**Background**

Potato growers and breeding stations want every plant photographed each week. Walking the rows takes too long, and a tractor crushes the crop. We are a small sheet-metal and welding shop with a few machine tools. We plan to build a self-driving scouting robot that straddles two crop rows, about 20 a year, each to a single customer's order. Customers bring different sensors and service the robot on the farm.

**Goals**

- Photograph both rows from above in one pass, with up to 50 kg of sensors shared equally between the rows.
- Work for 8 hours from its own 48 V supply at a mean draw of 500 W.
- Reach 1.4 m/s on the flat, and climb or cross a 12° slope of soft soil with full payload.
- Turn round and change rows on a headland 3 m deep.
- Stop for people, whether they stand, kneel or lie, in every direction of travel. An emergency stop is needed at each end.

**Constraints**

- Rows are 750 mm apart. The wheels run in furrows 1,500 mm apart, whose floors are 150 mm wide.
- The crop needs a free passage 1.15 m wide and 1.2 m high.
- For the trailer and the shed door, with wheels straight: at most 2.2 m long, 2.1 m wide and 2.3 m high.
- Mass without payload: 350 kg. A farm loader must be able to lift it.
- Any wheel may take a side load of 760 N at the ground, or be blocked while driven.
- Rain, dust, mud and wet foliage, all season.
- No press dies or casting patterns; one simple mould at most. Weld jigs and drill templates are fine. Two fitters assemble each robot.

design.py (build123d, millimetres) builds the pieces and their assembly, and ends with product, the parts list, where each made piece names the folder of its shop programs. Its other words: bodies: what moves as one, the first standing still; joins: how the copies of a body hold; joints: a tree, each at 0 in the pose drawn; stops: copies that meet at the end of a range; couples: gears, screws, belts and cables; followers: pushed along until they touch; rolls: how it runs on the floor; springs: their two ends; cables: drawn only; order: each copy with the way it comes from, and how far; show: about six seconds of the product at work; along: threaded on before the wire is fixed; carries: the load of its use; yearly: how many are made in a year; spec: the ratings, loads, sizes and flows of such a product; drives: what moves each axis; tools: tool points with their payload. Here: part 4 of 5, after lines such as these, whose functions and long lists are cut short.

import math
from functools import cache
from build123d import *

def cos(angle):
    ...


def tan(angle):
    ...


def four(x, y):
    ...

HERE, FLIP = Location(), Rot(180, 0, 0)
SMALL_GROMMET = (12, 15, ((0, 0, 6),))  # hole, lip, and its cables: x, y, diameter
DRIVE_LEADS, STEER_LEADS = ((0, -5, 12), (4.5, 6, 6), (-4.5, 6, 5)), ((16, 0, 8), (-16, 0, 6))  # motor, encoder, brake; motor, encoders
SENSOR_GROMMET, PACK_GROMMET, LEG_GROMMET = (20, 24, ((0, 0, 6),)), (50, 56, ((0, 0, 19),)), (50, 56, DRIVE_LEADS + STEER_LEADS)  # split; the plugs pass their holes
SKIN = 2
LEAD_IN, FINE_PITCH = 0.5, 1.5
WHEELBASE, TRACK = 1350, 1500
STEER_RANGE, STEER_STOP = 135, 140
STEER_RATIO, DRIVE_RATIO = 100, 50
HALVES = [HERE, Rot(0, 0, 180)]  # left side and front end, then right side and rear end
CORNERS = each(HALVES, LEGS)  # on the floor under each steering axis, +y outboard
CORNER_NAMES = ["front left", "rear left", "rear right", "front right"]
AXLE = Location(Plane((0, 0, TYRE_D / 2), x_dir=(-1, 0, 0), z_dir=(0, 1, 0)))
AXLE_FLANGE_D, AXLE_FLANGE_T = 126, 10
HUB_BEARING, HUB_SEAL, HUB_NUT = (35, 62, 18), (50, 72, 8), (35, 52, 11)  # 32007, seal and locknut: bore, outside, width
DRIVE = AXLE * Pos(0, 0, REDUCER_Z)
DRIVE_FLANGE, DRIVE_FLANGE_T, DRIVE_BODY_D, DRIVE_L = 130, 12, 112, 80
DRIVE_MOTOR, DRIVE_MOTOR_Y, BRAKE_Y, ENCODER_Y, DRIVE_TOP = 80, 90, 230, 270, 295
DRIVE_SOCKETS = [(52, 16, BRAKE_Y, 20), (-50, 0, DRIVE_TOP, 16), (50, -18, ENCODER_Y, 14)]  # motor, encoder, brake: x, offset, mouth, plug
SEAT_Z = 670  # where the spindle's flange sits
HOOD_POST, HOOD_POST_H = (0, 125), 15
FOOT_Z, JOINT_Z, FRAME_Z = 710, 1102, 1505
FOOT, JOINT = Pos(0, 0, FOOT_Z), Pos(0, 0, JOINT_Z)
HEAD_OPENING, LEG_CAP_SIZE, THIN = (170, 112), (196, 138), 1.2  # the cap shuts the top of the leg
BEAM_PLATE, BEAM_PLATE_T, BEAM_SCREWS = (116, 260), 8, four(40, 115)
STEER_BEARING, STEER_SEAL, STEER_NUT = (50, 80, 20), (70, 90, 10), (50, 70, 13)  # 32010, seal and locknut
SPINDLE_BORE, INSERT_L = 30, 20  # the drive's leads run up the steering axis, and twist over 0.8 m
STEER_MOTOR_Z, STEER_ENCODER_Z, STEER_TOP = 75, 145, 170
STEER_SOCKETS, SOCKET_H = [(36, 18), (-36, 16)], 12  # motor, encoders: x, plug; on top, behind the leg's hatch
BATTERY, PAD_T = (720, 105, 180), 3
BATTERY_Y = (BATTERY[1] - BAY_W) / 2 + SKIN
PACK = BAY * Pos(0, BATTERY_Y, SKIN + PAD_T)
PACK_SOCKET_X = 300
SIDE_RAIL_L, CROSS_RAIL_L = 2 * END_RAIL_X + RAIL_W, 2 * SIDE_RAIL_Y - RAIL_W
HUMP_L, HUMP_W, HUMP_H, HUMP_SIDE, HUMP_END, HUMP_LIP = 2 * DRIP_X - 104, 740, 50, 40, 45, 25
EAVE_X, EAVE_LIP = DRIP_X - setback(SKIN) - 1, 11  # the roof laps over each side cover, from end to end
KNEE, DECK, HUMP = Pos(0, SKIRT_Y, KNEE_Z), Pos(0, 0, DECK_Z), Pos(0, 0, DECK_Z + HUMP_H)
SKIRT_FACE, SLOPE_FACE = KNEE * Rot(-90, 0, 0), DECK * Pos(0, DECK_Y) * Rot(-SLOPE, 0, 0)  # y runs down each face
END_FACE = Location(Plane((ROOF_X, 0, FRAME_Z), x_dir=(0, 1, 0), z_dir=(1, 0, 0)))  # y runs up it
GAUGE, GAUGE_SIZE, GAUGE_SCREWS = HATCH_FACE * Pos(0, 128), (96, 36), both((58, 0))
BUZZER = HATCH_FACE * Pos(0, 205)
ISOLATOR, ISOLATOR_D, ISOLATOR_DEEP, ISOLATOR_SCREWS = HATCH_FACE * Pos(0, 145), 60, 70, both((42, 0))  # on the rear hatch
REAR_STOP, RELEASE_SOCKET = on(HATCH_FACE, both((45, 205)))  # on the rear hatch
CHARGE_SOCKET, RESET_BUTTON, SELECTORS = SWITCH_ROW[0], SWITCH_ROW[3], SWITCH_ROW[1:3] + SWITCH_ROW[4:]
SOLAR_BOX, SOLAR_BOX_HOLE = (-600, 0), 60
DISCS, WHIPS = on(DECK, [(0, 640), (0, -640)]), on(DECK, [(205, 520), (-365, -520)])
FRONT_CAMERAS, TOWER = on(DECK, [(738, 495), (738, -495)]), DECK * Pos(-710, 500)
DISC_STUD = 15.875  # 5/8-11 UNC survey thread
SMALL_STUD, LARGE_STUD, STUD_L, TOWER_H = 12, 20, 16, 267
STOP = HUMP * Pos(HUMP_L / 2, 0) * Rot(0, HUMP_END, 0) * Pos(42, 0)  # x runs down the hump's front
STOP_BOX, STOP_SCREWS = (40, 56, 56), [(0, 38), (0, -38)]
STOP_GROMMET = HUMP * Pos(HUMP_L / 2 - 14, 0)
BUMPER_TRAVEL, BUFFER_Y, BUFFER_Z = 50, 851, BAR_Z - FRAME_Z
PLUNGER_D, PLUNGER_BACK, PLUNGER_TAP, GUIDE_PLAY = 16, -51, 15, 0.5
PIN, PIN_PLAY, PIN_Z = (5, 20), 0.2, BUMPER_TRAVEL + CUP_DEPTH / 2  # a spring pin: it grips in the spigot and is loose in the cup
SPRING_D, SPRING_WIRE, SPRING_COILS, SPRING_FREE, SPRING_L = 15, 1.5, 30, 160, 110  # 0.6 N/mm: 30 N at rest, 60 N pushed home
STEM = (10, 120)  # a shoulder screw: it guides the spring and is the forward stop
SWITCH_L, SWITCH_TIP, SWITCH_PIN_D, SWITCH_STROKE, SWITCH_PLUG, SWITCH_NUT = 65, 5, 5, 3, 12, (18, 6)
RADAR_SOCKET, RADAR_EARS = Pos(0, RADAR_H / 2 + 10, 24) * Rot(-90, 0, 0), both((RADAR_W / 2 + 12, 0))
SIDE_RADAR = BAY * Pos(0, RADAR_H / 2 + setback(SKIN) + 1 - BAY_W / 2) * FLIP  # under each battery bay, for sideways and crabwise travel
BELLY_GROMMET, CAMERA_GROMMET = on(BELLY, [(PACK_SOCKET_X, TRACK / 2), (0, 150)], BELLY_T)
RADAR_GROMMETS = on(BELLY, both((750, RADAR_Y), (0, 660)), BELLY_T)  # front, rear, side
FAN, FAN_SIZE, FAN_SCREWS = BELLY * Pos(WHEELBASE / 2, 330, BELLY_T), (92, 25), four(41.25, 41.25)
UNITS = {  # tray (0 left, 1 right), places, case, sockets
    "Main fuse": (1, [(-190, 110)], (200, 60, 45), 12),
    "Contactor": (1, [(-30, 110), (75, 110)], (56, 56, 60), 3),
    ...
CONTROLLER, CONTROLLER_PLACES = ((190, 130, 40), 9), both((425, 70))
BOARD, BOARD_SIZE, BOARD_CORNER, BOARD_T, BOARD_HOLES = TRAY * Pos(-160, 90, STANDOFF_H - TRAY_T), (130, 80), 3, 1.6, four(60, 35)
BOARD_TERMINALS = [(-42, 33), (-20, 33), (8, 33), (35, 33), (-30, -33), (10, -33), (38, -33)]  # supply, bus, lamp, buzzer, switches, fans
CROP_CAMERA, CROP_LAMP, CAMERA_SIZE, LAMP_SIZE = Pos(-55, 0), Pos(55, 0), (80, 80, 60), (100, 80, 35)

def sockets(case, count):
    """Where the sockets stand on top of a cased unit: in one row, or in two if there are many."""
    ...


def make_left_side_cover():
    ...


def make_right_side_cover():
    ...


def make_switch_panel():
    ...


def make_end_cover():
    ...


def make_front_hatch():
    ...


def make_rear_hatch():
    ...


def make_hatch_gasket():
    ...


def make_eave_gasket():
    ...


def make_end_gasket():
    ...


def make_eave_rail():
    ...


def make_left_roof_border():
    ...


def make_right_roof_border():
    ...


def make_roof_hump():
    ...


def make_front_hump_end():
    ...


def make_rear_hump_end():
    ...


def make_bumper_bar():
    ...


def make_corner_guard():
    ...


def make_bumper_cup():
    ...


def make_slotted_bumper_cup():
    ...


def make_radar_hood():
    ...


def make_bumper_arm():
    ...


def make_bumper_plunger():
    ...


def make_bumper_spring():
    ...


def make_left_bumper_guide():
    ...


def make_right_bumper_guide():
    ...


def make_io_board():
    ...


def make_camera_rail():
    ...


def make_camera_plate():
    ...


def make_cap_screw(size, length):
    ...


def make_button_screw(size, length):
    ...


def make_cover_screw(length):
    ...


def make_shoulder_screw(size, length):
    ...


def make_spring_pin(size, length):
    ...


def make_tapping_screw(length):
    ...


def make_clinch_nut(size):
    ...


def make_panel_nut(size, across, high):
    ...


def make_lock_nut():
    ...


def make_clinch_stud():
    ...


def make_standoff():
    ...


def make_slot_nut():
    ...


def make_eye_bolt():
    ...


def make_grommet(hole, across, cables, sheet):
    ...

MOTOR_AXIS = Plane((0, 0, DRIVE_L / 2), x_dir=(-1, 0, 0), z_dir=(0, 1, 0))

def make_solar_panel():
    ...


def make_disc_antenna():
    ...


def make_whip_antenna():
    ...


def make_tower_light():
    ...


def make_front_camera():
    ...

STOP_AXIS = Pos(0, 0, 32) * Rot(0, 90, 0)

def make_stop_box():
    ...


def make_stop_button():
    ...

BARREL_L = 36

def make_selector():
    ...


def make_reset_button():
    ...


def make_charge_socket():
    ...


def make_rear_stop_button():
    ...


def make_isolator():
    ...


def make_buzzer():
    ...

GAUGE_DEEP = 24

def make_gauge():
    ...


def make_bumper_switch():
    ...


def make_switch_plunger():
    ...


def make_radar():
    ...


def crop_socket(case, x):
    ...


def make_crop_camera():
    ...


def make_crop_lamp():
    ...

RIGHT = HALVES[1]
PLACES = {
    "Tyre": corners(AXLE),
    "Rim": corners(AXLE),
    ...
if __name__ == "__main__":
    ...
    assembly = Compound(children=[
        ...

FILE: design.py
        *[place * make_io_board() for place in PLACES["IO board"]],  # IO board
        *[place * make_standoff() for place in PLACES["Board standoff"]],  # Board standoff
        *[place * make_cap_screw(3, 6) for place in PLACES["Board screw"]],  # Board screw
        *[place * make_camera_rail() for place in PLACES["Camera rail"]],  # Camera rail
        *[place * make_cap_screw(6, 45) for place in PLACES["Rail screw"]],  # Rail screw
        *[place * make_camera_plate() for place in PLACES["Camera plate"]],  # Camera plate
        *[place * make_slot_nut() for place in PLACES["Slot nut"]],  # Slot nut
        *[place * make_button_screw(6, 16) for place in PLACES["Plate screw"]],  # Plate screw
        *[place * make_crop_camera() for place in PLACES["Crop camera"]],  # Crop camera
        *[place * make_crop_lamp() for place in PLACES["Crop lamp"]],  # Crop lamp
        *[place * make_button_screw(4, 8) for place in PLACES["Camera screw"]],  # Camera screw
        *[place * make_left_roof_border() for place in PLACES["Left roof border"]],  # Left roof border
        *[place * make_right_roof_border() for place in PLACES["Right roof border"]],  # Right roof border
        *[place * make_eave_rail() for place in PLACES["Eave rail"]],  # Eave rail
        *[place * make_clinch_nut(6) for place in PLACES["Border nut"]],  # Border nut
        *[place * make_roof_hump() for place in PLACES["Roof hump"]],  # Roof hump
        *[place * make_front_hump_end() for place in PLACES["Front hump end"]],  # Front hump end
        *[place * make_rear_hump_end() for place in PLACES["Rear hump end"]],  # Rear hump end
        *[place * make_eave_gasket() for place in PLACES["Eave gasket"]],  # Eave gasket
        *[place * make_solar_panel() for place in PLACES["Solar panel"]],  # Solar panel
        *[place * make_tapping_screw(13) for place in PLACES["Solar screw"]],  # Solar screw
        *[place * make_tapping_screw(13) for place in PLACES["Deck screw"]],  # Deck screw
        *[place * make_eye_bolt() for place in PLACES["Eye bolt"]],  # Eye bolt
        *[place * make_disc_antenna() for place in PLACES["Disc antenna"]],  # Disc antenna
        *[place * make_panel_nut(DISC_STUD, 24, 9) for place in PLACES["Antenna nut"]],  # Antenna nut
        *[place * make_whip_antenna() for place in PLACES["Whip antenna"]],  # Whip antenna
        *[place * make_panel_nut(12, 15, 2.5) for place in PLACES["Whip nut"]],  # Whip nut
        *[place * make_front_camera() for place in PLACES["Front camera"]],  # Front camera
        *[place * make_tower_light() for place in PLACES["Tower light"]],  # Tower light
        *[place * make_panel_nut(20, 24, 3) for place in PLACES["Stud nut"]],  # Stud nut
        *[place * make_stop_box() for place in PLACES["Stop box"]],  # Stop box
        *[place * make_stop_button() for place in PLACES["Stop button"]],  # Stop button
        *[place * make_button_screw(5, 8) for place in PLACES["Stop box screw"]],  # Stop box screw
        *[place * make_clinch_nut(5) for place in PLACES["Stop box nut"]],  # Stop box nut
        *[place * make_grommet(*SMALL_GROMMET, SKIN) for place in PLACES["Stop grommet"]],  # Stop grommet
        *[place * make_left_side_cover() for place in PLACES["Left side cover"]],  # Left side cover
        *[place * make_right_side_cover() for place in PLACES["Right side cover"]],  # Right side cover
        *[place * make_cover_screw(20) for place in PLACES["Skirt screw"]],  # Skirt screw
        *[place * make_cover_screw(10) for place in PLACES["Slope screw"]],  # Slope screw
        *[place * make_switch_panel() for place in PLACES["Switch panel"]],  # Switch panel
        *[place * make_cover_screw(12) for place in PLACES["Switch panel screw"]],  # Switch panel screw
        *[place * make_clinch_nut(6) for place in PLACES["Switch panel nut"]],  # Switch panel nut
        *[place * make_selector() for place in PLACES["Selector switch"]],  # Selector switch
        *[place * make_reset_button() for place in PLACES["Reset button"]],  # Reset button
        *[place * make_charge_socket() for place in PLACES["Charge socket"]],  # Charge socket
        *[place * make_panel_nut(22, 26, 2.5) for place in PLACES["Switch nut"]],  # Switch nut
        *[place * make_end_cover() for place in PLACES["End cover"]],  # End cover
        *[place * make_end_gasket() for place in PLACES["End gasket"]],  # End gasket
        *[place * make_cover_screw(20) for place in PLACES["End rail screw"]],  # End rail screw
        *[place * make_cover_screw(10) for place in PLACES["End screw"]],  # End screw
        *[place * make_cover_screw(12) for place in PLACES["Hatch screw"]],  # Hatch screw
        *[place * make_front_hatch() for place in PLACES["Front hatch"]],  # Front hatch
        *[place * make_rear_hatch() for place in PLACES["Rear hatch"]],  # Rear hatch
        *[place * make_hatch_gasket() for place in PLACES["Hatch gasket"]],  # Hatch gasket
        *[place * make_gauge() for place in PLACES["Battery gauge"]],  # Battery gauge
        *[place * make_button_screw(5, 8) for place in PLACES["Gauge screw"]],  # Gauge screw
        *[place * make_clinch_nut(5) for place in PLACES["Gauge nut"]],  # Gauge nut
        *[place * make_buzzer() for place in PLACES["Buzzer"]],  # Buzzer
        *[place * make_panel_nut(22, 26, 2.5) for place in PLACES["Buzzer nut"]],  # Buzzer nut
        *[place * make_isolator() for place in PLACES["Isolator"]],  # Isolator
        *[place * make_button_screw(5, 8) for place in PLACES["Isolator screw"]],  # Isolator screw
        *[place * make_clinch_nut(5) for place in PLACES["Isolator nut"]],  # Isolator nut
        *[place * make_rear_stop_button() for place in PLACES["Rear stop button"]],  # Rear stop button
        *[place * make_charge_socket() for place in PLACES["Release socket"]],  # Release socket
        *[place * make_panel_nut(22, 26, 2.5) for place in PLACES["Rear hatch nut"]],  # Rear hatch nut
        *[place * make_bumper_switch() for place in PLACES["Bumper switch"]],  # Bumper switch
        *[place * make_switch_plunger() for place in PLACES["Switch plunger"]],  # Switch plunger
        *[place * make_panel_nut(SMALL_STUD, *SWITCH_NUT) for place in PLACES["Bumper switch nut"]],  # Bumper switch nut
        *[place * make_shoulder_screw(*STEM) for place in PLACES["Bumper stem"]],  # Bumper stem
        *[place * make_spring_pin(*PIN) for place in PLACES["Bumper pin"]],  # Bumper pin
        *[place * make_bumper_bar() for place in PLACES["Bumper bar"]],  # Bumper bar
        *[place * make_corner_guard() for place in PLACES["Corner guard"]],  # Corner guard
        *[place * make_bumper_cup() for place in PLACES["Bumper cup"]],  # Bumper cup
        *[place * make_slotted_bumper_cup() for place in PLACES["Slotted bumper cup"]],  # Slotted bumper cup
        *[place * make_bumper_arm() for place in PLACES["Bumper arm"]],  # Bumper arm
        *[place * make_left_bumper_guide() for place in PLACES["Left bumper guide"]],  # Left bumper guide
        *[place * make_right_bumper_guide() for place in PLACES["Right bumper guide"]],  # Right bumper guide
        *[place * make_bumper_plunger() for place in PLACES["Bumper plunger"]],  # Bumper plunger
        *[place * make_bumper_spring() for place in PLACES["Bumper spring"]],  # Bumper spring
        *[place * make_radar_hood() for place in PLACES["Radar hood"]],  # Radar hood
        *[place * make_grommet(*SENSOR_GROMMET, THIN) for place in PLACES["Radar hood grommet"]],  # Radar hood grommet
        *[place * make_tapping_screw(13) for place in PLACES["Radar screw"]],  # Radar screw
        *[place * make_radar() for place in PLACES["Radar"]],  # Radar
        *[place * make_clinch_stud() for place in PLACES["Radar stud"]],  # Radar stud
        *[place * make_lock_nut() for place in PLACES["Radar nut"]],  # Radar nut
        *[place * make_radar() for place in PLACES["Side radar"]],  # Side radar
        *[place * make_clinch_stud() for place in PLACES["Side radar stud"]],  # Side radar stud
        *[place * make_lock_nut() for place in PLACES["Side radar nut"]],  # Side radar nut
    ])


# ================================================================ names of copies
def copies(piece, share=0, shares=1):
    """The copies of a piece, or those of one corner (of 4), side or end (of 2)."""
    count = len(PLACES[piece]) // shares
    return [f"{piece}-{share * count + k + 1}" for k in range(count)]


def at_corner(k, *pieces):
    return [name for piece in pieces for name in copies(piece, k, 4)]


def place_of(name):
    piece, _, number = name.rpartition("-")
    return PLACES[piece][int(number) - 1]


def spot(place, *point):
    return (place * Pos(*point or (0, 0, 0))).position


def numbers(vector, digits=3):
    return [round(v, digits) + 0.0 for v in vector]


def heading(place, *way):
    return numbers(spot(place, *way) - place.position, 5)


# ================================================================ joints, bodies and drives
X, Y, Z = (1, 0, 0), (0, 1, 0), (0, 0, 1)
BACK_X, BACK_Y, BACK_Z = (-1, 0, 0), (0, -1, 0), (0, 0, -1)
DRIVE_PARTS = ("Drive reducer", "Drive output", "Drive motor", "Drive brake", "Drive encoder", "Drive rotor", "Drive bush")
STEERING_PARTS = ("Steering reducer", "Steering output", "Steering motor", "Steering rotor", "Angle encoder")
STEERED = ("Spindle", "Spindle screw", "Spindle key", "Spindle nut", "Spindle insert", "Seal ring", "Stop arm", "Steering cone", "Lower coupling hub", "Coupling spider", "Coupling spacer",
           "Upper coupling hub", "Steering output", "Bracket top", "Bracket upright", "Bracket cheek", "Hub housing", "Hub cup", "Hub seal", "Hub screw", "Drive reducer", "Drive motor",
           "Drive brake", "Drive encoder", "Drive bush", "Drive screw", "Reducer gasket", "Hood post", "Drive cover", "Wheel hood", "Housing lid", "Wheel arch", "Splash wall", "Hood screw",
           "Wall screw", "Housing screw", "Hood nut", "Wall nut", "Drive washer", "Drive nut", "Spindle dowel")
ROLLING = ("Axle", "Tyre", "Rim", "Wheel stud", "Wheel nut", "Axle key", "Axle nut", "Hub cone", "Hub spacer", "Drive output")
GIVING = ("Bumper bar", "Corner guard", "Bumper cup", "Slotted bumper cup", "Bumper pin", "Bumper plunger", "Bumper stem", "Radar hood", "Radar hood grommet", "Radar screw", "Radar",
          "Radar stud", "Radar nut")
ENDS, BUFFER_NAMES = ("front", "rear"), ("front left", "front right", "rear right", "rear left")
GUIDES = [f"{hand} bumper guide-{end}" for end in (1, 2) for hand in ("Left", "Right")]
CUP_NAMES = [f"{piece}-{end}" for end in (1, 2) for piece in ("Bumper cup", "Slotted bumper cup")]
bodies, joints, couples, drives, stops, springs, followers = {"frame": ["Side rail-1"]}, [], [], [], [], [], []
for k, (corner, where) in enumerate(zip(CORNERS, CORNER_NAMES)):
    steer, wheel = f"{where} steering", f"{where} wheel"
    bodies |= {steer: at_corner(k, *STEERED), wheel: at_corner(k, *ROLLING), f"{steer} rotor": at_corner(k, "Steering rotor"), f"{wheel} rotor": at_corner(k, "Drive rotor")}
    joints += [
        {"name": steer, "type": "hinge", "on": "frame", "moves": steer, "at": numbers(spot(corner * FOOT)), "axis": Z, "range": [-STEER_RANGE, STEER_RANGE]},
        {"name": wheel, "type": "hinge", "on": steer, "moves": wheel, "at": numbers(spot(corner * AXLE)), "axis": Y},
        {"name": f"{steer} rotor", "type": "hinge", "on": "frame", "moves": f"{steer} rotor", "at": numbers(spot(corner * JOINT, 0, 0, STEER_MOTOR_Z)), "axis": Z},
        {"name": f"{wheel} rotor", "type": "hinge", "on": steer, "moves": f"{wheel} rotor", "at": numbers(spot(corner * DRIVE * MOTOR_AXIS.location, 0, 0, DRIVE_MOTOR_Y)), "axis": Z},
    ]
    couples += [{"follows": f"{steer} rotor", "drive": steer, "ratio": STEER_RATIO, "between": at_corner(k, "Steering rotor", "Steering output"), "unit": True},
                {"follows": f"{wheel} rotor", "drive": wheel, "ratio": DRIVE_RATIO * (1 if k < 2 else -1), "between": at_corner(k, "Drive rotor", "Drive output"), "unit": True}]
    drives += [{"joint": steer, "by": at_corner(k, "Steering motor", "Steering rotor"), "rated": 100, "peak": 250, "speed": 60},  # 1.27 N m x 100 x 0.8
               {"joint": wheel, "by": at_corner(k, "Drive motor", "Drive rotor"), "rated": 140, "peak": 250, "speed": 360, "brake": True}]
for k, end in enumerate(ENDS):
    bodies[f"{end} bumper"] = [name for piece in GIVING for name in copies(piece, k, 2)]
    joints.append({"name": f"{end} bumper", "type": "slide", "on": "frame", "moves": f"{end} bumper", "at": numbers(spot(HALVES[k] * END_FACE, 0, BUFFER_Z, 0)), "axis": (BACK_X, X)[k],
                   "range": [0, BUMPER_TRAVEL]})
for k, (buffer, where) in enumerate(zip(PLACES["Bumper plunger"], BUFFER_NAMES)):
    bumper, switch, tip = f"{ENDS[k // 2]} bumper", f"{where} switch", at_corner(k, "Switch plunger")
    bodies[switch] = tip
    joints.append({"name": switch, "type": "slide", "on": "frame", "moves": switch, "at": numbers(spot(place_of(*tip))), "axis": Z, "range": [0, SWITCH_STROKE]})
    followers.append({"joint": switch, "between": tip + at_corner(k, "Bumper plunger"), "toward": -1})
    springs.append({"copy": f"Bumper spring-{k + 1}", "from": ["frame", numbers(spot(buffer, 0, 0, PLUNGER_BACK - SPRING_L))], "to": [bumper, numbers(spot(buffer, 0, 0, PLUNGER_BACK))]})
    stops += [{"joint": bumper, "at": at, "between": [name, GUIDES[k]]} for at, name in ((0, f"Bumper stem-{k + 1}"), (BUMPER_TRAVEL, CUP_NAMES[k]))]


# ================================================================ joins
def joined(how, pieces, host):
    return [[piece, host, how] for piece in pieces]


joins = []
for k in range(4):
    def one(piece):
        return at_corner(k, piece)[0]

    side = k // 2 + 1
    lower, upper = at_corner(k, "Lower left leg half", "Lower right leg half"), at_corner(k, "Upper leg half", "Upper inner leg half")
    for leg, plates in ((lower, ("Foot plate", "Motor plate")), (upper, ("Leg flange", "Head plate"))):
        joins += [[*leg, "weld"]] + [join for plate in plates for join in joined("weld", leg, one(plate))]  # MIG: the long seams are ground flush; the head plate gets a 5 mm fillet inside and out
    joins += [[nut, lower[x > 0], "crimp"] for nut, (x, _) in zip(at_corner(k, "Leg rivet nut"), BEAM_SCREWS)]
    joins += joined("weld", [upper[0], one("Head plate")], one("Leg gusset")) + joined("press", at_corner(k, "Leg hatch nut"), upper[1])
    joins += joined("weld", [one("Beam plate")], f"Lower beam-{side}") + joined("weld", upper, f"Bay tray-{side}")
    joins += joined("weld", [upper[0]], f"Bay frame-{side}")  # TIG, flush under the side panel
    joins += joined("weld", at_corner(k, "Bracket upright", "Bracket cheek"), one("Bracket top")) + joined("weld", at_corner(k, "Bracket cheek"), one("Bracket upright"))
    joins += joined("weld", [one("Wheel hood")], one("Drive cover")) + joined("weld", at_corner(k, "Housing lid", "Splash wall"), one("Wheel arch"))  # TIG, ground flush
    joins += joined("press", at_corner(k, "Hood nut"), one("Wheel hood")) + joined("press", at_corner(k, "Wall nut"), one("Splash wall"))
    # The keys sit snug in N9 slots without interference, and the hub over them holds them in
    joins += joined("press", at_corner(k, "Hub cup", "Hub seal"), one("Hub housing")) + joined("press", [one("Hub cone")] + at_corner(k, "Wheel stud", "Axle key"), one("Axle"))
    joins += joined("press", at_corner(k, "Steering cup", "Steering seal", "Upper steering seal", "Housing dowel"), one("Steering housing"))
    joins += joined("press", [one("Steering cone")] + at_corner(k, "Spindle key", "Spindle insert", "Spindle dowel"), one("Spindle")) + joined("press", at_corner(k, "Flange dowel"), one("Motor plate"))
    # These bought hubs grip by their own clamp rings, whose screws are left out
    joins += joined("clamp", [one("Lower coupling hub")], one("Spindle")) + joined("clamp", [one("Upper coupling hub")], one("Steering output"))
    joins += joined("glue", at_corner(k, "Band", "Band top"), one("Leg flange")) + joined("glue", [one("Leg gasket")], upper[1]) + joined("glue", [one("Reducer gasket")], one("Bracket upright"))
    joins += joined("glue", [one("Leg cap")], one("Head plate")) + joined("snap", [one("Cap grommet")], one("Leg cap"))  # the cap is bedded in sealant
    joins += joined("press", at_corner(k, "Radar stud"), one("Radar hood")) + joined("snap", [one("Radar hood grommet")], one("Radar hood"))
    joins += joined("press", [one("Bumper pin")], one("Bumper plunger")) + joined("press", [one("Roof dowel")], copies("Rail boss", k // 2, 2)[k % 2])
RAILS = copies("Side rail") + copies("End rail") + copies("Inner rail")


def rail_of(name):
    """The rail that a boss, post, arm or rivet nut sits on."""
    x, y, _ = place_of(name).position
    if abs(y) > CROSS_RAIL_L / 2:
        return f"Side rail-{1 + (y < 0)}"
    return f"{'End' if abs(x) > WHEELBASE / 2 else 'Inner'} rail-{1 + (x < 0)}"


joins += [join for side_rail in RAILS[:2] for join in joined("weld", RAILS[2:], side_rail)]  # MAG, in a jig
joins += [[name, rail_of(name), "weld"] for name in copies("Rail boss") + copies("Lifting post") + copies("Bumper arm")]
joins += [[name, rail_of(name), "crimp"] for name in copies("Rivet nut") + copies("Flush rivet nut")]
for name in copies("Head plate"):  # primed aluminium on primed steel, bedded in sealant so that no water stands between them
    joins += joined("glue", [f"{rail} rail-{1 + (place_of(name).position.X < 0)}" for rail in ("End", "Inner")], name)
for k, (border, cover) in enumerate(zip(("Left roof border-1", "Right roof border-1"), ("Left side cover-1", "Right side cover-1"))):
    def half(*pieces):
        return [name for piece in pieces for name in copies(piece, k, 2)]

    joins += joined("weld", half("Bay frame", "Battery chock"), *half("Bay tray")) + joined("press", half("Panel nut"), *half("Bay frame")) + joined("press", half("Strap nut", "Side radar stud"), *half("Bay tray"))
    joins += joined("glue", half("Battery pad"), *half("Bay tray")) + joined("snap", half("Bay grommet"), *half("Bay tray"))
    joins += joined("snap", half("Leg grommet", "Belly grommet", "Camera grommet", "Radar grommet"), *half("Belly panel")) + joined("press", half("End frame nut"), *half("End frame"))
    joins += joined("weld", half("Bumper cup", "Slotted bumper cup"), *half("Bumper bar")) + joined("glue", half("Corner guard"), *half("Bumper bar"))
    joins += joined("glue", half("End cover"), *half("End frame")) + joined("glue", half("Hatch gasket", "End gasket"), *half("End cover"))  # the end covers are bedded in sealant
    joins += joined("weld", [border], "Roof hump-1") + joined("weld", half("Eave rail"), border)  # the eave rail is stitched on along its inner edge
    joins += joined("press", half("Border nut"), *half("Eave rail")) + joined("glue", half("Eave gasket"), cover)
joins += joined("weld", ["Front hump end-1", "Rear hump end-1"], "Roof hump-1") + joined("press", copies("Stop box nut"), "Front hump end-1")  # TIG, ground flush
joins += joined("glue", ["Solar panel-1"], "Roof hump-1") + joined("snap", ["Stop grommet-1"], "Roof hump-1")
joins += joined("press", copies("Switch panel nut"), "Right side cover-1") + joined("press", copies("Gauge nut"), "Front hatch-1") + joined("press", copies("Board standoff") + copies("Control nut"), "Control tray-1")
joins += joined("press", copies("Isolator nut"), "Rear hatch-1") + joined("press", copies("Power nut"), "Power tray-1") + joined("glue", ["Switch panel-1"], "Right side cover-1")  # the panel is bedded in sealant


# ================================================================ order of assembly
# Every metric screw gets medium threadlocker; the hubs' and the steering reducers' flanges and the head plates are laid in sealant. Cut edges are deburred before coating.
# The roof frame and the roof top are drilled after welding, from templates: one for the covers' nuts, and one for both the posts and the eye bolts' holes.
# The deck screws' pilots are drilled through the roof top at its trial fit. The foam under its lips is wetted with soapy water, so that the lips slide over it.
def first(*names):
    return [{"put": list(names)}]


def put(names, place, way, travel):
    return [{"put": list(names), "from": heading(place, *way), "travel": travel}]


def fit(names, travel=30, way=Z):
    """Brings each copy along one of its own axes; copies that come the same way share a step."""
    ways = {}
    for name in names:
        ways.setdefault(tuple(heading(place_of(name), *way)), []).append(name)
    return [{"put": together, "from": list(direction), "travel": travel} for direction, together in ways.items()]


def group(name, steps):
    return [{"group": name, "steps": steps}]


def corner_groups(k):
    """The weldments and sub-assemblies of one corner."""
    def c(*pieces):
        return at_corner(k, *pieces)

    def bearing(kind, n):
        return put([c(f"{kind} cup")[n], c(f"{kind} cone")[n]], place_of(c(f"{kind} cup")[n]), Z, 120 if kind == "Hub" else 220)

    where, corner = CORNER_NAMES[k], CORNERS[k]
    return [
        *group(f"{where} lower leg", first(*c("Lower left leg half")) + fit(c("Lower right leg half"), 20, Y) + fit(c("Foot plate"), 20, BACK_Z) + fit(c("Motor plate"), 20)
               + fit(c("Leg rivet nut", "Flange dowel"))),
        *group(f"{where} upper leg", first(*c("Upper leg half")) + fit(c("Upper inner leg half"), 20, Y) + fit(c("Leg flange"), 20, BACK_Z) + fit(c("Head plate"), 20)
               + fit(c("Leg gusset"), 60, X) + fit(c("Leg hatch nut"), 10)),
        *group(f"{where} axle", first(*c("Axle")) + fit(c("Wheel stud"), 35)),
        *group(f"{where} spindle", first(*c("Spindle")) + fit(c("Spindle dowel"), 20)),
        *group(f"{where} hub", first(*c("Hub housing")) + bearing("Hub", 0) + fit(c("Hub seal"), 20, BACK_Z) + put([f"@{where} axle"], corner, BACK_Y, 190) + fit(c("Hub spacer"), 160)
               + bearing("Hub", 1) + fit(c("Axle nut"), 100) + fit(c("Axle key"), 20)),
        *group(f"{where} wheel module", first(*c("Bracket top")) + put(c("Bracket upright"), corner, BACK_Z, 20) + fit(c("Bracket cheek")[:1]) + fit(c("Bracket cheek")[1:], 30, BACK_Z)
               + put([f"@{where} hub"], corner, BACK_Y, 100) + fit(c("Hub screw")) + fit(c("Reducer gasket"), 80) + put(c(*DRIVE_PARTS), corner, Y, 90) + fit(c("Drive washer"), 10)
               + fit(c("Drive screw"), 50) + fit(c("Drive nut"), 15) + fit(c("Hood post"), 20)),
        *group(f"{where} cartridge", first(*c("Steering housing")) + fit(c("Housing dowel"), 30, BACK_Z) + bearing("Steering", 0) + fit(c("Steering seal"), 20, BACK_Z)
               + put([f"@{where} spindle"], corner, BACK_Z, 360) + bearing("Steering", 1) + fit(c("Seal ring"), 100) + fit(c("Upper steering seal"), 100, BACK_Z)
               + fit(c("Stop arm"), 100) + fit(c("Spindle nut"), 100) + fit(c("Stop block"), 100) + fit(c("Stop screw"))
               + fit(c("Spindle key"), 20) + fit(c("Lower coupling hub"), 50) + fit(c("Coupling spider")[:1]) + fit(c("Coupling spacer")) + fit(c("Coupling spider")[1:])),
        *group(f"{where} steering drive", first(*c(*STEERING_PARTS)) + fit(c("Upper coupling hub"), 50)),
        *group(f"{where} cover", first(*c("Drive cover")) + fit(c("Wheel hood"), 20, BACK_Z) + fit(c("Hood nut"), 10)),
        *group(f"{where} liner", first(*c("Splash wall")) + fit(c("Wheel arch"), 20, Y) + fit(c("Housing lid"), 100, BACK_Z) + fit(c("Wall nut"), 10)),
    ]


def side_groups(k):
    """One side of the robot, from its two welded frames to its wheel modules."""
    def s(*pieces):
        return [name for piece in pieces for name in copies(piece, k, 2)]

    def pair(what):
        return [f"@{CORNER_NAMES[2 * k + n]} {what}" for n in (0, 1)]

    def from_ends(what):
        return put(pair(what)[:1], HALVES[k], X, 30) + put(pair(what)[1:], HALVES[k], BACK_X, 30)

    side, through_hatch = ("left", "right")[k], [heading(HERE, 0, 0, 130), heading(HALVES[k], 0, -150, 0)]
    return [
        *group(f"{side} bay frame", first(*s("Bay frame")) + fit(s("Panel nut"), 10)),
        *group(f"{side} upper frame", first(*s("Bay tray")) + put(s("Battery chock"), HALVES[k], Y, 130) + put([f"@{side} bay frame"], HALVES[k], Y, 20) + from_ends("upper leg")
               + fit(s("Strap nut"), 10) + fit(s("Side radar stud"), 15, BACK_Z) + fit(s("Bay grommet"), 10)),
        *group(f"{side} beam", first(*s("Lower beam")) + fit(s("Beam plate"), 20, BACK_Z)),
        *group(f"{side} side", first(f"@{side} upper frame") + put(pair("lower leg"), HERE, BACK_Z, 40) + fit(s("Flange screw"), 35) + fit(s("Flange nut"), 15)
               + put([f"@{side} beam"], HALVES[k], Y, 130) + put(s("Beam shim"), HALVES[k], Y, 130) + fit(s("Beam screw"), 40)
               + put(pair("cartridge"), HERE, BACK_Z, 340) + fit(s("Cartridge screw")) + [{"put": pair("steering drive"), "path": through_hatch}] + fit(s("Steering screw"))
               + fit(s("Leg cap"), 10) + fit(s("Cap grommet"), 10) + put(pair("wheel module"), HERE, BACK_Z, 30) + fit(s("Spindle screw")) + fit(s("Spindle insert"), 25, BACK_Z)),
        *group(f"{side} belly", first(*s("Belly panel")) + fit(s("Leg grommet", "Belly grommet", "Camera grommet", "Radar grommet"), 10) + fit(s("Fan", "Fan filter"), 10) + fit(s("Fan screw"))),
        *group(f"{side} cameras", first(*s("Camera rail")) + fit(s("Slot nut")[:1], 460, X) + fit(s("Slot nut")[1:], 460, BACK_X) + fit(s("Camera plate"), 10) + fit(s("Plate screw"), 20)
               + fit(s("Crop camera", "Crop lamp"), 10) + fit(s("Camera screw"), 12)),
    ]


def end_groups(k):
    def e(*pieces):
        return [name for piece in pieces for name in copies(piece, k, 2)]

    end = ENDS[k]
    return [
        *group(f"{end} frame", first(*e("End frame")) + fit(e("End frame nut"), 8)),
        *group(f"{end} cover", first(*e("End cover")) + fit(e("Hatch gasket", "End gasket"), 10)),
        *group(f"{end} bumper", first(*e("Bumper bar")) + fit(e("Bumper cup", "Slotted bumper cup"), 20, BACK_Z) + fit(e("Corner guard"), 40, Y)
               + put([f"@{where} radar" for where in BUFFER_NAMES[2 * k:2 * k + 2]], HALVES[k], BACK_X, 80) + fit(e("Radar screw"), 20)),
    ]


def radar_group(k):
    def r(*pieces):
        return at_corner(k, *pieces)

    return group(f"{BUFFER_NAMES[k]} radar", first(*r("Radar hood")) + fit(r("Radar stud"), 15, BACK_Z) + fit(r("Radar hood grommet"), 10) + fit(r("Radar"), 50) + fit(r("Radar nut"), 12))


def buffer_group(k):
    def b(piece):
        return at_corner(k, piece)

    return group(f"{BUFFER_NAMES[k]} buffer", first(GUIDES[k]) + fit(b("Bumper switch nut")[:1], 10) + fit(b("Bumper spring"), 170) + fit(b("Bumper plunger"), 60) + fit(b("Bumper stem"), 140))


def tray_units(half):
    return [name for piece, (tray_number, *_) in UNITS.items() if tray_number == half for name in copies(piece)] + copies("Motor controller", half, 2)


def all_of(*pieces):
    return [name for piece in pieces for name in copies(piece)]


def both_ends(what, travel):
    return put([f"@front {what}"], HERE, X, travel) + put([f"@rear {what}"], HERE, BACK_X, travel)


order = [step for k in range(4) for step in corner_groups(k) + radar_group(k)] + [step for k in range(2) for step in side_groups(k) + end_groups(k)]
order += [step for k in range(4) for step in buffer_group(k)]
for name in RAILS[2:]:
    order += group(name.lower(), first(name) + fit([boss for boss in copies("Rail boss") if rail_of(boss) == name], 180, Y))
order += group("roof frame", first(RAILS[0]) + put([f"@{name.lower()}" for name in RAILS[2:]], HERE, BACK_Y, 20) + put(RAILS[1:2], HERE, BACK_Y, 20)
               + fit(all_of("Lifting post", "Rivet nut", "Flush rivet nut"), 20) + fit(all_of("Bumper arm", "Roof dowel"), 25, BACK_Z))
order += group("control tray", first("Control tray-1") + fit(copies("Board standoff"), 12, BACK_Z) + fit(copies("Control nut"), 8)
               + fit(tray_units(0) + ["IO board-1"], 10) + fit(all_of("Control screw", "Board screw"), 12))
order += group("power tray", first("Power tray-1") + fit(copies("Power nut"), 8) + fit(tray_units(1), 10) + fit(copies("Power screw"), 12))
order += group("roof top", first("Roof hump-1") + fit(all_of("Left roof border", "Right roof border", "Front hump end", "Rear hump end"), 60) + fit(copies("Eave rail"), 30, BACK_Z)
               + fit(all_of("Border nut", "Stop box nut"), 8)
               + fit(all_of("Solar panel", "Stop grommet", "Disc antenna", "Whip antenna", "Front camera", "Tower light"), 20) + fit(all_of("Antenna nut", "Whip nut", "Stud nut"), 20)
               + put(all_of("Stop box", "Stop button"), STOP, Z, 10) + fit(all_of("Stop box screw", "Solar screw"), 15))
order += group("left cover", first("Left side cover-1") + fit(["Eave gasket-1"], 10))
order += group("right cover", first("Right side cover-1") + fit(copies("Switch panel nut"), 8) + fit(["Eave gasket-2"], 10))
order += group("switch panel", first("Switch panel-1") + fit(all_of("Selector switch", "Reset button", "Charge socket"), 40) + fit(copies("Switch nut"), 40))
order += group("front hatch", first("Front hatch-1") + fit(copies("Gauge nut"), 8) + fit(all_of("Battery gauge", "Buzzer"), 40) + fit(copies("Gauge screw"), 12) + fit(["Buzzer nut-1"], 40))
order += group("rear hatch", first("Rear hatch-1") + fit(copies("Isolator nut"), 8) + fit(all_of("Isolator", "Rear stop button", "Release socket"), 80) + fit(copies("Isolator screw"), 12)
               + fit(copies("Rear hatch nut"), 40))
order += first("@roof frame") + put(["@left side", "@right side"], HERE, BACK_Z, 30) + fit(copies("Roof bolt"), 40)
order += put(["@left belly"], HERE, Z, 240) + put(["@right belly"], HERE, Z, 240)
for k, where in enumerate(BUFFER_NAMES):
    order += put([f"@{where} buffer"], place_of(GUIDES[k]), Z, 190) + put(at_corner(k, "Bumper switch", "Switch plunger"), HERE, Z, 60) + fit(at_corner(k, "Bumper switch nut")[1:])
order += both_ends("frame", 50) + fit(copies("Loom rail"), 240) + fit(all_of("Belly screw", "Tray mount"), 25)
order += put(["@control tray", "@power tray"], HERE, Z, 240) + fit(copies("Tray screw"), 15) + put(["@left cameras", "@right cameras"], HERE, BACK_Z, 30) + fit(copies("Rail screw"), 50)
for k, (corner, where) in enumerate(zip(CORNERS, CORNER_NAMES)):
    order += put([f"@{where} cover"], corner, Y, 300) + fit(at_corner(k, "Hood screw"), 12) + put([f"@{where} liner"], corner, BACK_Y, 220)
    order += fit(at_corner(k, "Wall screw", "Housing screw"), 12) + put(at_corner(k, "Tyre", "Rim"), corner, BACK_Y, 170) + fit(at_corner(k, "Wheel nut"), 20)
    order += [{"put": at_corner(k, piece), "in_place": how} for piece, how in (("Band", "wound"), ("Band top", "opened"))]
    order += fit(at_corner(k, "Band screw"), 12) + fit(at_corner(k, "Leg gasket"), 20) + fit(at_corner(k, "Leg hatch"), 20) + fit(at_corner(k, "Leg hatch screw"), 15)
for k, side in enumerate(HALVES):
    order += [{"put": copies(piece, k, 2), "path": [heading(side, 0, 0, lift), heading(side, 0, 150, 0)]} for piece, lift in (("Battery pad", 40), ("Battery", 35))]
    order += [{"put": copies("Battery strap", k, 2), "path": [heading(side, 0, 0, 5), heading(side, 0, 150, 0)]}]
order += fit(copies("Strap screw"), 15) + fit(copies("Side panel"), 20) + fit(copies("Panel screw"), 15) + fit(copies("Side radar"), 15) + fit(copies("Side radar nut"), 12)
order += both_ends("cover", 100) + fit(all_of("End rail screw", "End screw"), 25) + put(["@roof top"], HERE, Z, 60) + fit(all_of("Eye bolt", "Deck screw"), 20)
order += both_ends("hatch", 90) + fit(copies("Hatch screw"), 25)
for side, where in zip(HALVES, ("left", "right")):  # each cover is pushed up its slope, under the roof's lip
    order += [{"put": [f"@{where} cover"], "path": [heading(side * SLOPE_FACE, 0, EAVE_LIP + 1, 0), heading(side, 0, 40, 0)]}]
order += put(["@switch panel"], RESET_BUTTON, Z, 50) + fit(all_of("Skirt screw", "Slope screw", "Switch panel screw"), 25) + both_ends("bumper", 200) + fit(copies("Bumper pin"), 25)


# ================================================================ cables
def cable(d, corners, moving=(None, 0), finish="black rubber"):
    """A cable along straight runs, with bends of over three diameters' radius. moving: a body, and how many of its points lie on it."""
    ways = [(b - a).normalized() for a, b in zip(corners, corners[1:])]
    points = [(corners[0], ways[0])]
    for corner, a, b in zip(corners[1:], ways, ways[1:]):
        run = 3.3 * d * tan(a.get_angle(b) / 2)
        points += [(corner - a * run, a), (corner + b * run, b)] if run > 0.1 else [(corner, a)]
    points.append((corners[-1], ways[-1]))
    return {"d": d, "finish": finish, "through": [[moving[0] if k < moving[1] else "frame", numbers(p, 1), numbers(way)] for k, (p, way) in enumerate(points)]}


def overhead(d, start, end, level, **words):
    """A cable that rises from two ends to one level under the roof, and runs there along x and y."""
    a, b = (Vector(ends[-1].X, ends[-1].Y, level) for ends in (start, end))
    elbow = [Vector(b.X, a.Y, level)] if min(abs(b.X - a.X), abs(b.Y - a.Y)) > 7 * d else []
    return cable(d, [*start, a, *elbow, b, *reversed(end)], **words)


def plug(piece, k, copy=0):
    layout = CONTROLLER if piece == "Motor controller" else UNITS[piece][2:]
    return [spot(PLACES[piece][copy] * sockets(*layout)[k])]

def terminal(k, offset=0):
    x, y = BOARD_TERMINALS[k]
    return [spot(BOARD, x + offset, y, BOARD_T + 8)]


def track(place, *points):
    return [spot(place, *p) for p in points]


def from_wall(place, depth):
    """From the back of a fitting in a wall, inward."""
    return track(place, (0, 0, -depth), (0, 0, -depth - 40))


# Supply rails:
#   48 V (54.6 V full), two packs of 50 Ah in parallel, each fused at 100 A on 2 x 16 mm2 -> fuse 150 A -> isolator -> two contactors in series on 25 mm2 -> motor bus,
#     fused at 50 A on 2 x 6 mm2 for each controller and for the brake chopper, which holds the bus under 57 V when the packs are full, cold or cut off.
#     The rearmost selector wakes both packs by a pilot pair. The lockable isolator joins them to nothing, to the junction's charging way alone, or to all;
#     its three 25 mm2 cores all end in the junction.
#   24 V 10 A from its converter, ahead of the contactors -> logic bus: each controller's logic and encoders, the brakes, the safety relay with its
#     six radars and contactor coils, the input and output board (tower light, buzzer, fans, the other four selectors)
#   12 V 20 A from its converter: both computers and the satellite receiver; they feed the cameras, lamps, radio and inertial unit
#   18 V 9 A from the solar panel, through the boost charger, and 54.6 V 25 A from the charging socket, both through the charge relay, and from it on 2 x 4 mm2,
#     plus and minus, to the junction's charging way, which is fused at 32 A. The relay parts the panel when the isolator is off, keeps the socket's pins dead,
#     and opens the stop circuit while a plug is in.
# Each corner's controller: channel 1 drives the wheel motor (25 A, 45 A peak, 4 x 4 mm2 torsion cable), channel 2 the steering motor (10 A, 25 A peak,
#   4 x 1.5 mm2); it reads both motor encoders and the angle encoder. Each brake (0.5 A) has its own lead from the brake relay.
# The stop buttons at both ends, in series, the bumper switches, the radio stop and the chopper's thermostat open the safety relay. It takes the torque off in all
#   controllers, drops both contactors, and drops the brake relay, so the brakes close whatever the motors feed back. The reset button only arms it again:
#   the robot starts from the radio handset, once every stop field is clear.
# Two radars at each end and one on each side look out and down, and are armed whichever way the wheels point. Their fields are reckoned from the ground that the
#   tyres can sweep, and reach down to the soil, so they take in somebody who lies in a wheel lane. The outer field (2 m) has the safety relay hold the wheels
#   to 0.3 m/s, which it checks on the encoders; the inner field (0.6 m) stops the robot. With any wheel steered past 30 degrees the limit is 0.3 m/s too.
#   A bumper trips at about 80 N after 4 mm, and gives 46 mm more at under 140 N; a stop from 0.3 m/s takes 32 mm.
# Backing off: while the handset's enabling switch is held, from outside the fields, the safety relay mutes the pressed bumper and that end's radars,
#   and allows 0.1 m/s, away from that end only. The other bumper and radars stay armed.
# Towing: a pendant on a 5 m lead plugs into the release socket, which opens the stop circuit. The brakes are open only while its button is held, on the robot's
#   24 V or the pendant's battery, and this feed runs through a third contact of both stop buttons. Handset and pendant are loose accessories
POWER, SIGNAL, SENSOR = 1730, 1750, 1765  # the levels of the three looms
LEAD_LEVELS, LEAD_IN_LEG = (606, 618, 618), (1380, 1470)  # where the drive's leads cross over the wheel arch, and where the steering's close in
ORANGE, RED, GREEN, YELLOW = "orange rubber", "red rubber", "green rubber", "yellow rubber"
cables = []
for k, (corner, where) in enumerate(zip(CORNERS, CORNER_NAMES)):
    ends = (plug("Motor controller", 3, k), plug("Motor controller", 4, k), plug("Brake relay", k))
    for (x, offset, top, _), (*lane, d), level, end, finish in zip(DRIVE_SOCKETS, DRIVE_LEADS, LEAD_LEVELS, ends, (ORANGE, GREEN, YELLOW)):
        socket = spot(DRIVE, x, top, DRIVE_L / 2 + offset)
        way = track(corner, socket, (socket.X, socket.Y, level), (*lane, level), (*lane, SEAT_Z + INSERT_L), (*lane, FRAME_Z))
        cables.append(overhead(d, way, end, POWER, moving=(f"{where} steering", 6), finish=finish))
    for n, ((x, _), (*lane, d)) in enumerate(zip(STEER_SOCKETS, STEER_LEADS)):
        way = track(corner, (x, 0, JOINT_Z + STEER_TOP + SOCKET_H), (x, 0, LEAD_IN_LEG[0]), (*lane, LEAD_IN_LEG[1]))
        cables.append(overhead(d, way, plug("Motor controller", 5 + n, k), POWER, finish=(ORANGE, GREEN)[n]))
    switch, socket, outlet = PLACES["Bumper switch"][k], spot(PLACES["Radar"][k] * RADAR_SOCKET), PLACES["Radar hood grommet"][k]
    radar = [socket, Vector(socket.X, socket.Y, outlet.position.Z), *track(outlet, (0, 0, 10), (0, 0, abs(outlet.position.X) - RADAR_GROMMETS[0].position.X))]
    cables += [
        overhead(12, plug("Motor bus", 2 + k), plug("Motor controller", 0, k), POWER, finish=RED),
        overhead(5, plug("Motor controller", 2, k - 1) if k else plug("Motion computer", 2), plug("Motor controller", 1, k), SIGNAL, finish="purple rubber"),  # CAN
        overhead(5, plug("Logic bus", 1 + k), plug("Motor controller", 7, k), POWER, finish=RED),
        overhead(5, plug("Safety relay", 10 + k), plug("Motor controller", 8, k), SIGNAL, finish=YELLOW),  # torque off, speed and steering angle
        overhead(5, track(switch, (0, 0, SWITCH_L + SWITCH_PLUG), (0, 0, 110), (math.copysign(130, k % 2 - 0.5), 40, 155)), plug("Safety relay", 2 + k), SIGNAL, finish=YELLOW),
        overhead(6, radar, plug("Safety relay", 14 + k), SENSOR, moving=(f"{ENDS[k // 2]} bumper", 4)),
    ]
for k, side in enumerate(HALVES):
    camera, lamp, inlet = PLACES["Crop camera"][k], PLACES["Crop lamp"][k], spot(side * CAMERA_GROMMET)
    lens_plug, radar_plug = spot(camera * crop_socket(CAMERA_SIZE, -22)), SIDE_RADAR * RADAR_SOCKET
    cables += [
        overhead(19, track(side * PACK, (PACK_SOCKET_X, -BATTERY_Y, BATTERY[2] + 15)), plug("Main fuse", k), POWER, finish=RED),
        overhead(6, [lens_plug, spot(camera * crop_socket(CAMERA_SIZE, -22), 0, 0, 60), Vector(inlet.X, inlet.Y, lens_plug.Z)], plug("Navigation computer", 6 + k), SENSOR),
        cable(4, track(camera * crop_socket(CAMERA_SIZE, 22), (0, 0, 0), (0, 0, 30)) + track(lamp * crop_socket(LAMP_SIZE, -22), (0, 0, 30), (0, 0, 0))),
        overhead(5, track(DISCS[k], (0, 0, -STUD_L)), plug("Satellite receiver", 2 + k), SIGNAL),
        overhead(5, track(WHIPS[k], (0, 0, -STUD_L)), (plug("Satellite receiver", 4), plug("Radio receiver", 2))[k], SIGNAL),
        overhead(6, track(FRONT_CAMERAS[k], (0, 0, -STUD_L)), plug("Navigation computer", 4 + k), SIGNAL),
        overhead(4, track(side * FAN, (-FAN_SIZE[0] / 2 + 4, 30, FAN_SIZE[1])), terminal(5 + k), POWER),
        overhead(5, plug("Safety relay", 8 + k), plug("Contactor", 1, k), SIGNAL),
        overhead(6, track(side * radar_plug, (0, 0, 0), (0, 0, radar_plug.position.Y - RADAR_GROMMETS[2].position.Y)), plug("Safety relay", 24 + k), SENSOR),
    ]
poles = [from_wall(RIGHT * ISOLATOR * Pos(x, 0), ISOLATOR_DEEP) for x in (-18, 0, 18)]
cables += [overhead(d, start, end, POWER, finish=RED) for d, start, end in (
    (10, plug("Main fuse", 6), poles[0]), (10, poles[1], plug("Main fuse", 7)), (10, poles[2], plug("Main fuse", 10)), (11, plug("Main fuse", 11), plug("Charge relay", 4)),
    (10, plug("Main fuse", 2), plug("Contactor", 0)), (10, plug("Contactor", 2), plug("Contactor", 0, 1)), (10, plug("Contactor", 2, 1), plug("Motor bus", 0)),
    (10, plug("Motor bus", 6), plug("Brake chopper", 0)), (7, plug("Main fuse", 4), plug("Converter 24 V", 0)), (7, plug("Main fuse", 5), plug("Converter 12 V", 0)),
    (11, from_wall(CHARGE_SOCKET, BARREL_L), plug("Charge relay", 0)), (7, track(HUMP, (*SOLAR_BOX, -14)), plug("Charge relay", 1)),
    (7, plug("Charge relay", 2), plug("Solar charger", 0)), (7, plug("Solar charger", 1), plug("Charge relay", 3)),
    (7, plug("Converter 24 V", 1), plug("Logic bus", 0)), (5, plug("Logic bus", 5), terminal(0)), (5, plug("Logic bus", 6), plug("Safety relay", 0)), (5, plug("Logic bus", 7), plug("Brake relay", 5)),
    (7, plug("Converter 12 V", 1), plug("Navigation computer", 0)), (5, plug("Converter 12 V", 2), plug("Motion computer", 0)), (5, plug("Converter 12 V", 3), plug("Satellite receiver", 0)))]
stop_terminals = [from_wall(RIGHT * REAR_STOP * Pos(x, y), BARREL_L) for x, y in four(4, 4)]  # front stop button, safety relay, release socket, brake relay
release_terminals = [from_wall(RIGHT * RELEASE_SOCKET * Pos(x, 0), BARREL_L) for x in (4, -4)]  # the brakes' feed, and the plug's interlock
cables += [overhead(5, start, end, SIGNAL, finish=YELLOW) for start, end in (
    (plug("Safety relay", 18), plug("Brake relay", 4)), (plug("Safety relay", 19), plug("Charge relay", 5)), (plug("Safety relay", 21), plug("Motion computer", 5)),
    (plug("Safety relay", 22), plug("Brake chopper", 1)), (plug("Radio receiver", 3), plug("Safety relay", 20)), (stop_terminals[1], plug("Safety relay", 1)),
    (release_terminals[0], stop_terminals[2]), (stop_terminals[3], plug("Brake relay", 6)), (release_terminals[1], plug("Safety relay", 23)))]
cables.append(overhead(10, plug("Main fuse", 3), plug("Motor bus", 1), POWER))
stop_outlet = STOP * STOP_AXIS * Pos(0, 0, -STOP_BOX[0] / 2 - 8)
stop_loop = track(stop_outlet, (0, 0, 0), (0, 0, (STOP_GROMMET.position.X - stop_outlet.position.X) / cos(HUMP_END)))
cables += [overhead(5, start, end, SIGNAL, finish="grey rubber") for start, end in (
    (plug("Navigation computer", 1), plug("Motion computer", 1)), (plug("Navigation computer", 2), plug("Satellite receiver", 1)), (plug("Navigation computer", 3), plug("Inertial unit", 0)),
    (plug("Motion computer", 3), plug("Radio receiver", 0)), (plug("Motion computer", 4), terminal(1)), (plug("Radio receiver", 1), plug("Safety relay", 6)),
    (from_wall(RESET_BUTTON, BARREL_L), plug("Safety relay", 7)), (track(TOWER, (0, 0, -STUD_L)), terminal(2)), (from_wall(BUZZER, BARREL_L), terminal(3)),
    (from_wall(GAUGE, GAUGE_DEEP), plug("Main fuse", 8)), (from_wall(SELECTORS[0], BARREL_L), plug("Main fuse", 9)))]
cables += [overhead(4, from_wall(switch, BARREL_L), terminal(4, 7 * (k - 2)), SIGNAL, finish="grey rubber") for k, switch in enumerate(SELECTORS[1:])]
cables.append(overhead(6, stop_loop, stop_terminals[0], SIGNAL))


# ================================================================ the product
def made(folder, material, finish):
    return {"folder": folder, "material": material, "finish": finish}


def bought(name, material, finish, grams, *threads, **words):
    return {"bought": name, "material": material, "finish": finish, "grams": grams, **({"threads": list(threads)} if threads else {}), **words}


def male(d, pitch, start, end):
    return {"male": True, "d": d, "pitch": pitch, "from": [0, 0, start], "to": [0, 0, end]}


def female(d, pitch, start, end):
    return male(d, pitch, start, end) | {"male": False}


def cover_screw(length):
    return bought(f"flanged button head screw M6 x {length}, ISO 7380-2, 10.9, black zinc flake", "steel, class 10.9", "blackened steel", round(1.8 + 0.18 * length, 1), male(6, 1, 0, -length))


def steering(*angles):
    return {f"{where} steering": angle for where, angle in zip(CORNER_NAMES, angles)}


WHITE, GREY, RUBBER, ALUMINIUM = "white paint", "grey paint", "black rubber", "aluminium 5052-H32"
WHEEL = "pneumatic wheel 4.00-12 on a steel rim, 5 x 100, 520 x 106, 300 kg"
DRIVE_UNIT = "servo gearmotor 48 V 1000 W 3000 rpm with right-angle planetary reducer 50:1, hollow shaft 25, torque bushes, 24 V 4 N m brake and 1024-line encoder, IP65"
STEERING_UNIT = "hollow-shaft servo gearmotor 48 V 400 W 3000 rpm with cycloidal reducer 100:1, bore 30, motor encoder and 14 bit absolute output encoder, IP65"
JAW_COUPLING = "double-cardanic jaw coupling size 38 with clamp ring hubs, keyed bores 45, spacer 80, 325 N m, 650 N m peak"
BUMPER_SWITCH = "ball plunger safety switch M12x1, stroke 3 mm, trips at 1 mm, 24 V, 2 NC with positive opening, IP67"
FLANGE_BOLT = bought("hex flange bolt M8 x 30, class 8.8, zinc plated, DIN 6921", "steel, class 8.8", "zinc steel", 20.3, male(8, 1.25, -2.5, -30))
FLANGE_NUT = bought("plain flange nut M8, class 8, zinc plated, DIN 6923", "steel", "zinc steel", 7.9, female(8, 1.25, 0, 8))
LEG_ENTRY = bought("split rubber grommet for a 50 mm hole, cables 12, 8, 6, 6 and 5, 1.2 mm panel", "rubber", RUBBER, 11, flexible=True)
SENSOR_ENTRY = bought("split rubber grommet for a 20 mm hole, cable 6, 1.2 mm panel", "rubber", RUBBER, 2, flexible=True)
RADAR = bought("3D safety radar for people 24 V 4 W, 5 m, 120 x 120 degrees, two fields, in a 45 degree case, IP67", "PBT", "white plastic", 220)
STOP_STATION = "emergency stop station, 42 mm head, twist release, 3 NC, IP65"
SPIN = round(math.degrees(math.atan(WHEELBASE / TRACK)))  # each wheel square to the line from the robot's middle

product = {
    "name": "Row-straddling field scout robot",
    "yearly": 20,
    "pieces": {
        "Axle": made("axle", "alloy steel 42CrMo4", "ground steel"),
        "Hub housing": made("hub_housing", "aluminium 6061-T6", "aluminium"),
        "Hub spacer": made("hub_spacer", "structural steel S355", "ground steel"),
        "Bracket top": made("bracket_top", "structural steel S355", GREY),
        "Bracket upright": made("bracket_upright", "structural steel S355", GREY),
        "Bracket cheek": made("bracket_cheek", "structural steel S355", GREY),
        "Reducer gasket": made("reducer_gasket", "foam", RUBBER),
        "Drive cover": made("drive_cover", ALUMINIUM, WHITE),
        "Wheel hood": made("wheel_hood", ALUMINIUM, WHITE),
        "Housing lid": made("housing_lid", ALUMINIUM, WHITE),
        "Wheel arch": made("wheel_arch", ALUMINIUM, WHITE),
        "Splash wall": made("splash_wall", ALUMINIUM, WHITE),
        "Spindle": made("spindle", "alloy steel 42CrMo4", "ground steel"),
        "Stop arm": made("stop_arm", "wear steel 450 HB", "zinc steel"),
        "Stop block": made("stop_block", "structural steel S355", "zinc steel"),
        "Steering housing": made("steering_housing", "aluminium 6061-T6", "aluminium"),
        "Motor plate": made("motor_plate", ALUMINIUM, WHITE),
        "Leg flange": made("leg_flange", ALUMINIUM, WHITE),
        "Foot plate": made("foot_plate", ALUMINIUM, WHITE),
        "Lower left leg half": made("lower_left_leg_half", ALUMINIUM, WHITE),
        "Lower right leg half": made("lower_right_leg_half", ALUMINIUM, WHITE),
        "Upper leg half": made("upper_leg_half", ALUMINIUM, WHITE),
        "Upper inner leg half": made("upper_inner_leg_half", ALUMINIUM, WHITE),
        "Leg hatch": made("leg_hatch", ALUMINIUM, WHITE),
        "Leg gasket": made("leg_gasket", "foam", RUBBER),
        "Head plate": made("head_plate", ALUMINIUM, WHITE),
        "Leg cap": made("leg_cap", ALUMINIUM, "aluminium"),
        "Leg gusset": made("leg_gusset", ALUMINIUM, WHITE),
        "Band": made("band", "rubber EPDM", RUBBER),
        "Band top": made("band_top", "rubber EPDM", RUBBER),
        "Lower beam": made("lower_beam", "aluminium 6063-T6", WHITE),
        "Beam plate": made("beam_plate", ALUMINIUM, WHITE),
        "Beam shim": made("beam_shim", ALUMINIUM, WHITE),
        "Bay tray": made("bay_tray", ALUMINIUM, WHITE),
        "Bay frame": made("bay_frame", ALUMINIUM, WHITE),
        "Side panel": made("side_panel", ALUMINIUM, WHITE),
        "Battery pad": made("battery_pad", "rubber EPDM", RUBBER),
        "Battery strap": made("battery_strap", ALUMINIUM, "aluminium"),
        "Battery chock": made("battery_chock", ALUMINIUM, WHITE),
        "Side rail": made("side_rail", "structural steel S355", WHITE),
        "End rail": made("end_rail", "structural steel S355", WHITE),
        "Inner rail": made("inner_rail", "structural steel S355", WHITE),
        "Rail boss": made("rail_boss", "structural steel S355", WHITE),
        "Lifting post": made("lifting_post", "structural steel S355", WHITE),
        "Belly panel": made("belly_panel", ALUMINIUM, WHITE),
        "Loom rail": made("loom_rail", ALUMINIUM, "aluminium"),
        "End frame": made("end_frame", ALUMINIUM, "aluminium"),
        "Control tray": made("control_tray", ALUMINIUM, "aluminium"),
        "Power tray": made("power_tray", ALUMINIUM, "aluminium"),
        "IO board": made("io_board", "FR4", "green plastic"),
        "Camera rail": made("camera_rail", "aluminium 6063-T6", "aluminium"),
        "Camera plate": made("camera_plate", ALUMINIUM, "aluminium"),
        "Left roof border": made("left_roof_border", ALUMINIUM, WHITE),
        "Right roof border": made("right_roof_border", ALUMINIUM, WHITE),
        "Roof hump": made("roof_hump", ALUMINIUM, WHITE),
        "Front hump end": made("front_hump_end", ALUMINIUM, WHITE),
        "Rear hump end": made("rear_hump_end", ALUMINIUM, WHITE),
        "Eave gasket": made("eave_gasket", "foam", RUBBER),
        "Eave rail": made("eave_rail", ALUMINIUM, WHITE),
        "End gasket": made("end_gasket", "foam", RUBBER),
        "Left side cover": made("left_side_cover", ALUMINIUM, WHITE),
        "Right side cover": made("right_side_cover", ALUMINIUM, WHITE),
        "Switch panel": made("switch_panel", ALUMINIUM, WHITE),
        "End cover": made("end_cover", ALUMINIUM, WHITE),
        "Front hatch": made("front_hatch", ALUMINIUM, WHITE),
        "Rear hatch": made("rear_hatch", ALUMINIUM, WHITE),
        "Hatch gasket": made("hatch_gasket", "foam", RUBBER),
        "Bumper bar": made("bumper_bar", "aluminium 6061-T4", WHITE),
        "Corner guard": made("corner_guard", "rubber EPDM", RUBBER),
        "Bumper cup": made("bumper_cup", "aluminium 6061-T6", WHITE),
        "Slotted bumper cup": made("slotted_bumper_cup", "aluminium 6061-T6", WHITE),
        "Bumper arm": made("bumper_arm", "structural steel S355", WHITE),
        "Radar hood": made("radar_hood", ALUMINIUM, WHITE),
        "Left bumper guide": made("left_bumper_guide", "PA12", "white plastic"),
        "Right bumper guide": made("right_bumper_guide", "PA12", "white plastic"),
        "Bumper plunger": made("bumper_plunger", "aluminium 6061-T6", "aluminium"),
        "Bumper spring": made("bumper_spring", "stainless steel 304", "stainless steel"),
        "Tyre": bought(WHEEL, "rubber", RUBBER, 4000),
        "Rim": bought(WHEEL, "steel", "black paint", 3400),
        "Wheel stud": bought("knurled wheel stud M12x30, class 10.9", "steel", "zinc steel", 38, male(12, 1.75, 1 - AXLE_FLANGE_T, -30)),
        "Wheel nut": bought("serrated flange nut M12, class 8, zinc plated, DIN 6923", "steel", "zinc steel", 22, female(12, 1.75, 0, 12)),
        "Axle key": bought("parallel key DIN6885 A 8 x 7 x 50, steel C45", "steel C45", "steel", 21),
        "Axle nut": bought("self-locking shaft nut GUK M35x1.5", "steel", "zinc steel", 90, female(35, FINE_PITCH, 0, HUB_NUT[2])),
        "Hub cup": bought("taper roller bearing 32007, 35 x 62 x 18", "bearing steel 100Cr6", "ground steel", 75),
        "Hub cone": bought("taper roller bearing 32007, 35 x 62 x 18", "bearing steel 100Cr6", "ground steel", 150),
        "Hub seal": bought("rotary shaft seal 50 x 72 x 8, type AS with dust lip, nbr", "rubber", RUBBER, 37),
        "Hub screw": {"bought": "ISO10642 M8x20"},
        "Drive reducer": bought(DRIVE_UNIT, "aluminium", "aluminium", 3400),
        "Drive output": bought(DRIVE_UNIT, "steel", "steel", 1200),
        "Drive motor": bought(DRIVE_UNIT, "aluminium", "black paint", 2250),
        "Drive brake": bought(DRIVE_UNIT, "steel", "dark grey paint", 700),
        "Drive encoder": bought(DRIVE_UNIT, "PA6", "black plastic", 150),
        "Drive rotor": bought(DRIVE_UNIT, "steel", "steel", 1100),
        "Drive screw": bought("shoulder screw 10 x 30, M8, ISO 7379, 12.9", "steel", "blackened steel", 32.7, male(8, 1.25, -2.8, -13)),
        "Drive washer": {"bought": "ISO7089 M10"},
        "Drive nut": FLANGE_NUT,
        "Drive bush": bought(DRIVE_UNIT, "polyurethane rubber", "black rubber", 4),
        "Hood post": bought("male-female hexagon standoff M6 x 15 + 10, 10 across flats, brass", "brass", "brass", 11, male(6, 1, -1.5, -10), female(6, 1, HOOD_POST_H, HOOD_POST_H - 12)),
        "Hood screw": {"bought": "ISO7380 M6x10"},
        "Wall screw": {"bought": "ISO7380 M5x10"},
        "Housing screw": {"bought": "ISO7380 M5x8", "finish": "blackened steel"},
        "Hood nut": {"bought": "CLINCH M5"},
        "Wall nut": {"bought": "CLINCH M5"},
        "Spindle screw": {"bought": "ISO4762 M8x20"},
        "Spindle dowel": {"bought": "ISO2338 6x16"},
        "Housing dowel": {"bought": "ISO2338 6x24"},
        "Spindle key": bought("parallel key DIN6885 A 14 x 9 x 40, steel C45", "steel C45", "steel", 36),
        "Spindle nut": bought("self-locking shaft nut GUK M50x1.5", "steel", "zinc steel", 175, female(50, FINE_PITCH, 0, STEER_NUT[2])),
        "Spindle insert": bought("split cable insert for a 30 mm bore, cables 12, 6 and 5, EPDM", "rubber", RUBBER, 15, flexible=True),
        "Stop screw": {"bought": "ISO4762 M5x20"},
        "Steering cup": bought("taper roller bearing 32010, 50 x 80 x 20", "bearing steel 100Cr6", "ground steel", 115),
        "Steering cone": bought("taper roller bearing 32010, 50 x 80 x 20", "bearing steel 100Cr6", "ground steel", 255),
        "Steering seal": bought("rotary shaft seal 70 x 90 x 10, type AS with dust lip, nbr", "rubber", RUBBER, 55),
        "Upper steering seal": bought("rotary shaft seal 60 x 80 x 8, type AS with dust lip, nbr", "rubber", RUBBER, 39),
        "Seal ring": bought("hardened inner ring IR 50 x 60 x 20, ground for seals", "bearing steel 100Cr6", "ground steel", 135),
        "Cartridge screw": {"bought": "ISO4762 M8x20"},
        "Angle encoder": bought(STEERING_UNIT, "aluminium", "blue paint", 250),
        "Lower coupling hub": bought(JAW_COUPLING, "aluminium", "aluminium", 470),
        "Coupling spider": bought(JAW_COUPLING, "polyurethane", "red plastic", 45),
        "Coupling spacer": bought(JAW_COUPLING, "aluminium", "aluminium", 450),
        "Upper coupling hub": bought(JAW_COUPLING, "aluminium", "aluminium", 470),
        "Steering reducer": bought(STEERING_UNIT, "steel", "aluminium", 2000),
        "Steering output": bought(STEERING_UNIT, "steel", "steel", 1300),
        "Steering motor": bought(STEERING_UNIT, "aluminium", "black paint", 1300),
        "Steering rotor": bought(STEERING_UNIT, "steel", "steel", 450),
        "Steering screw": {"bought": "ISO4762 M8x20"},
        "Leg rivet nut": bought("long blind rivet nut M8, flat head, sheet 3-5, steel", "zinc steel", "zinc steel", 8, female(8, 1.25, -11, -19)),
        "Leg hatch screw": {"bought": "ISO7380 M5x12"},
        "Leg hatch nut": {"bought": "CLINCH M5"},
        "Flange screw": FLANGE_BOLT,
        "Flange nut": FLANGE_NUT,
        "Flange dowel": {"bought": "ISO2338 8x20"},
        "Cap grommet": LEG_ENTRY,
        "Band screw": {"bought": "ISO7380 M5x8"},
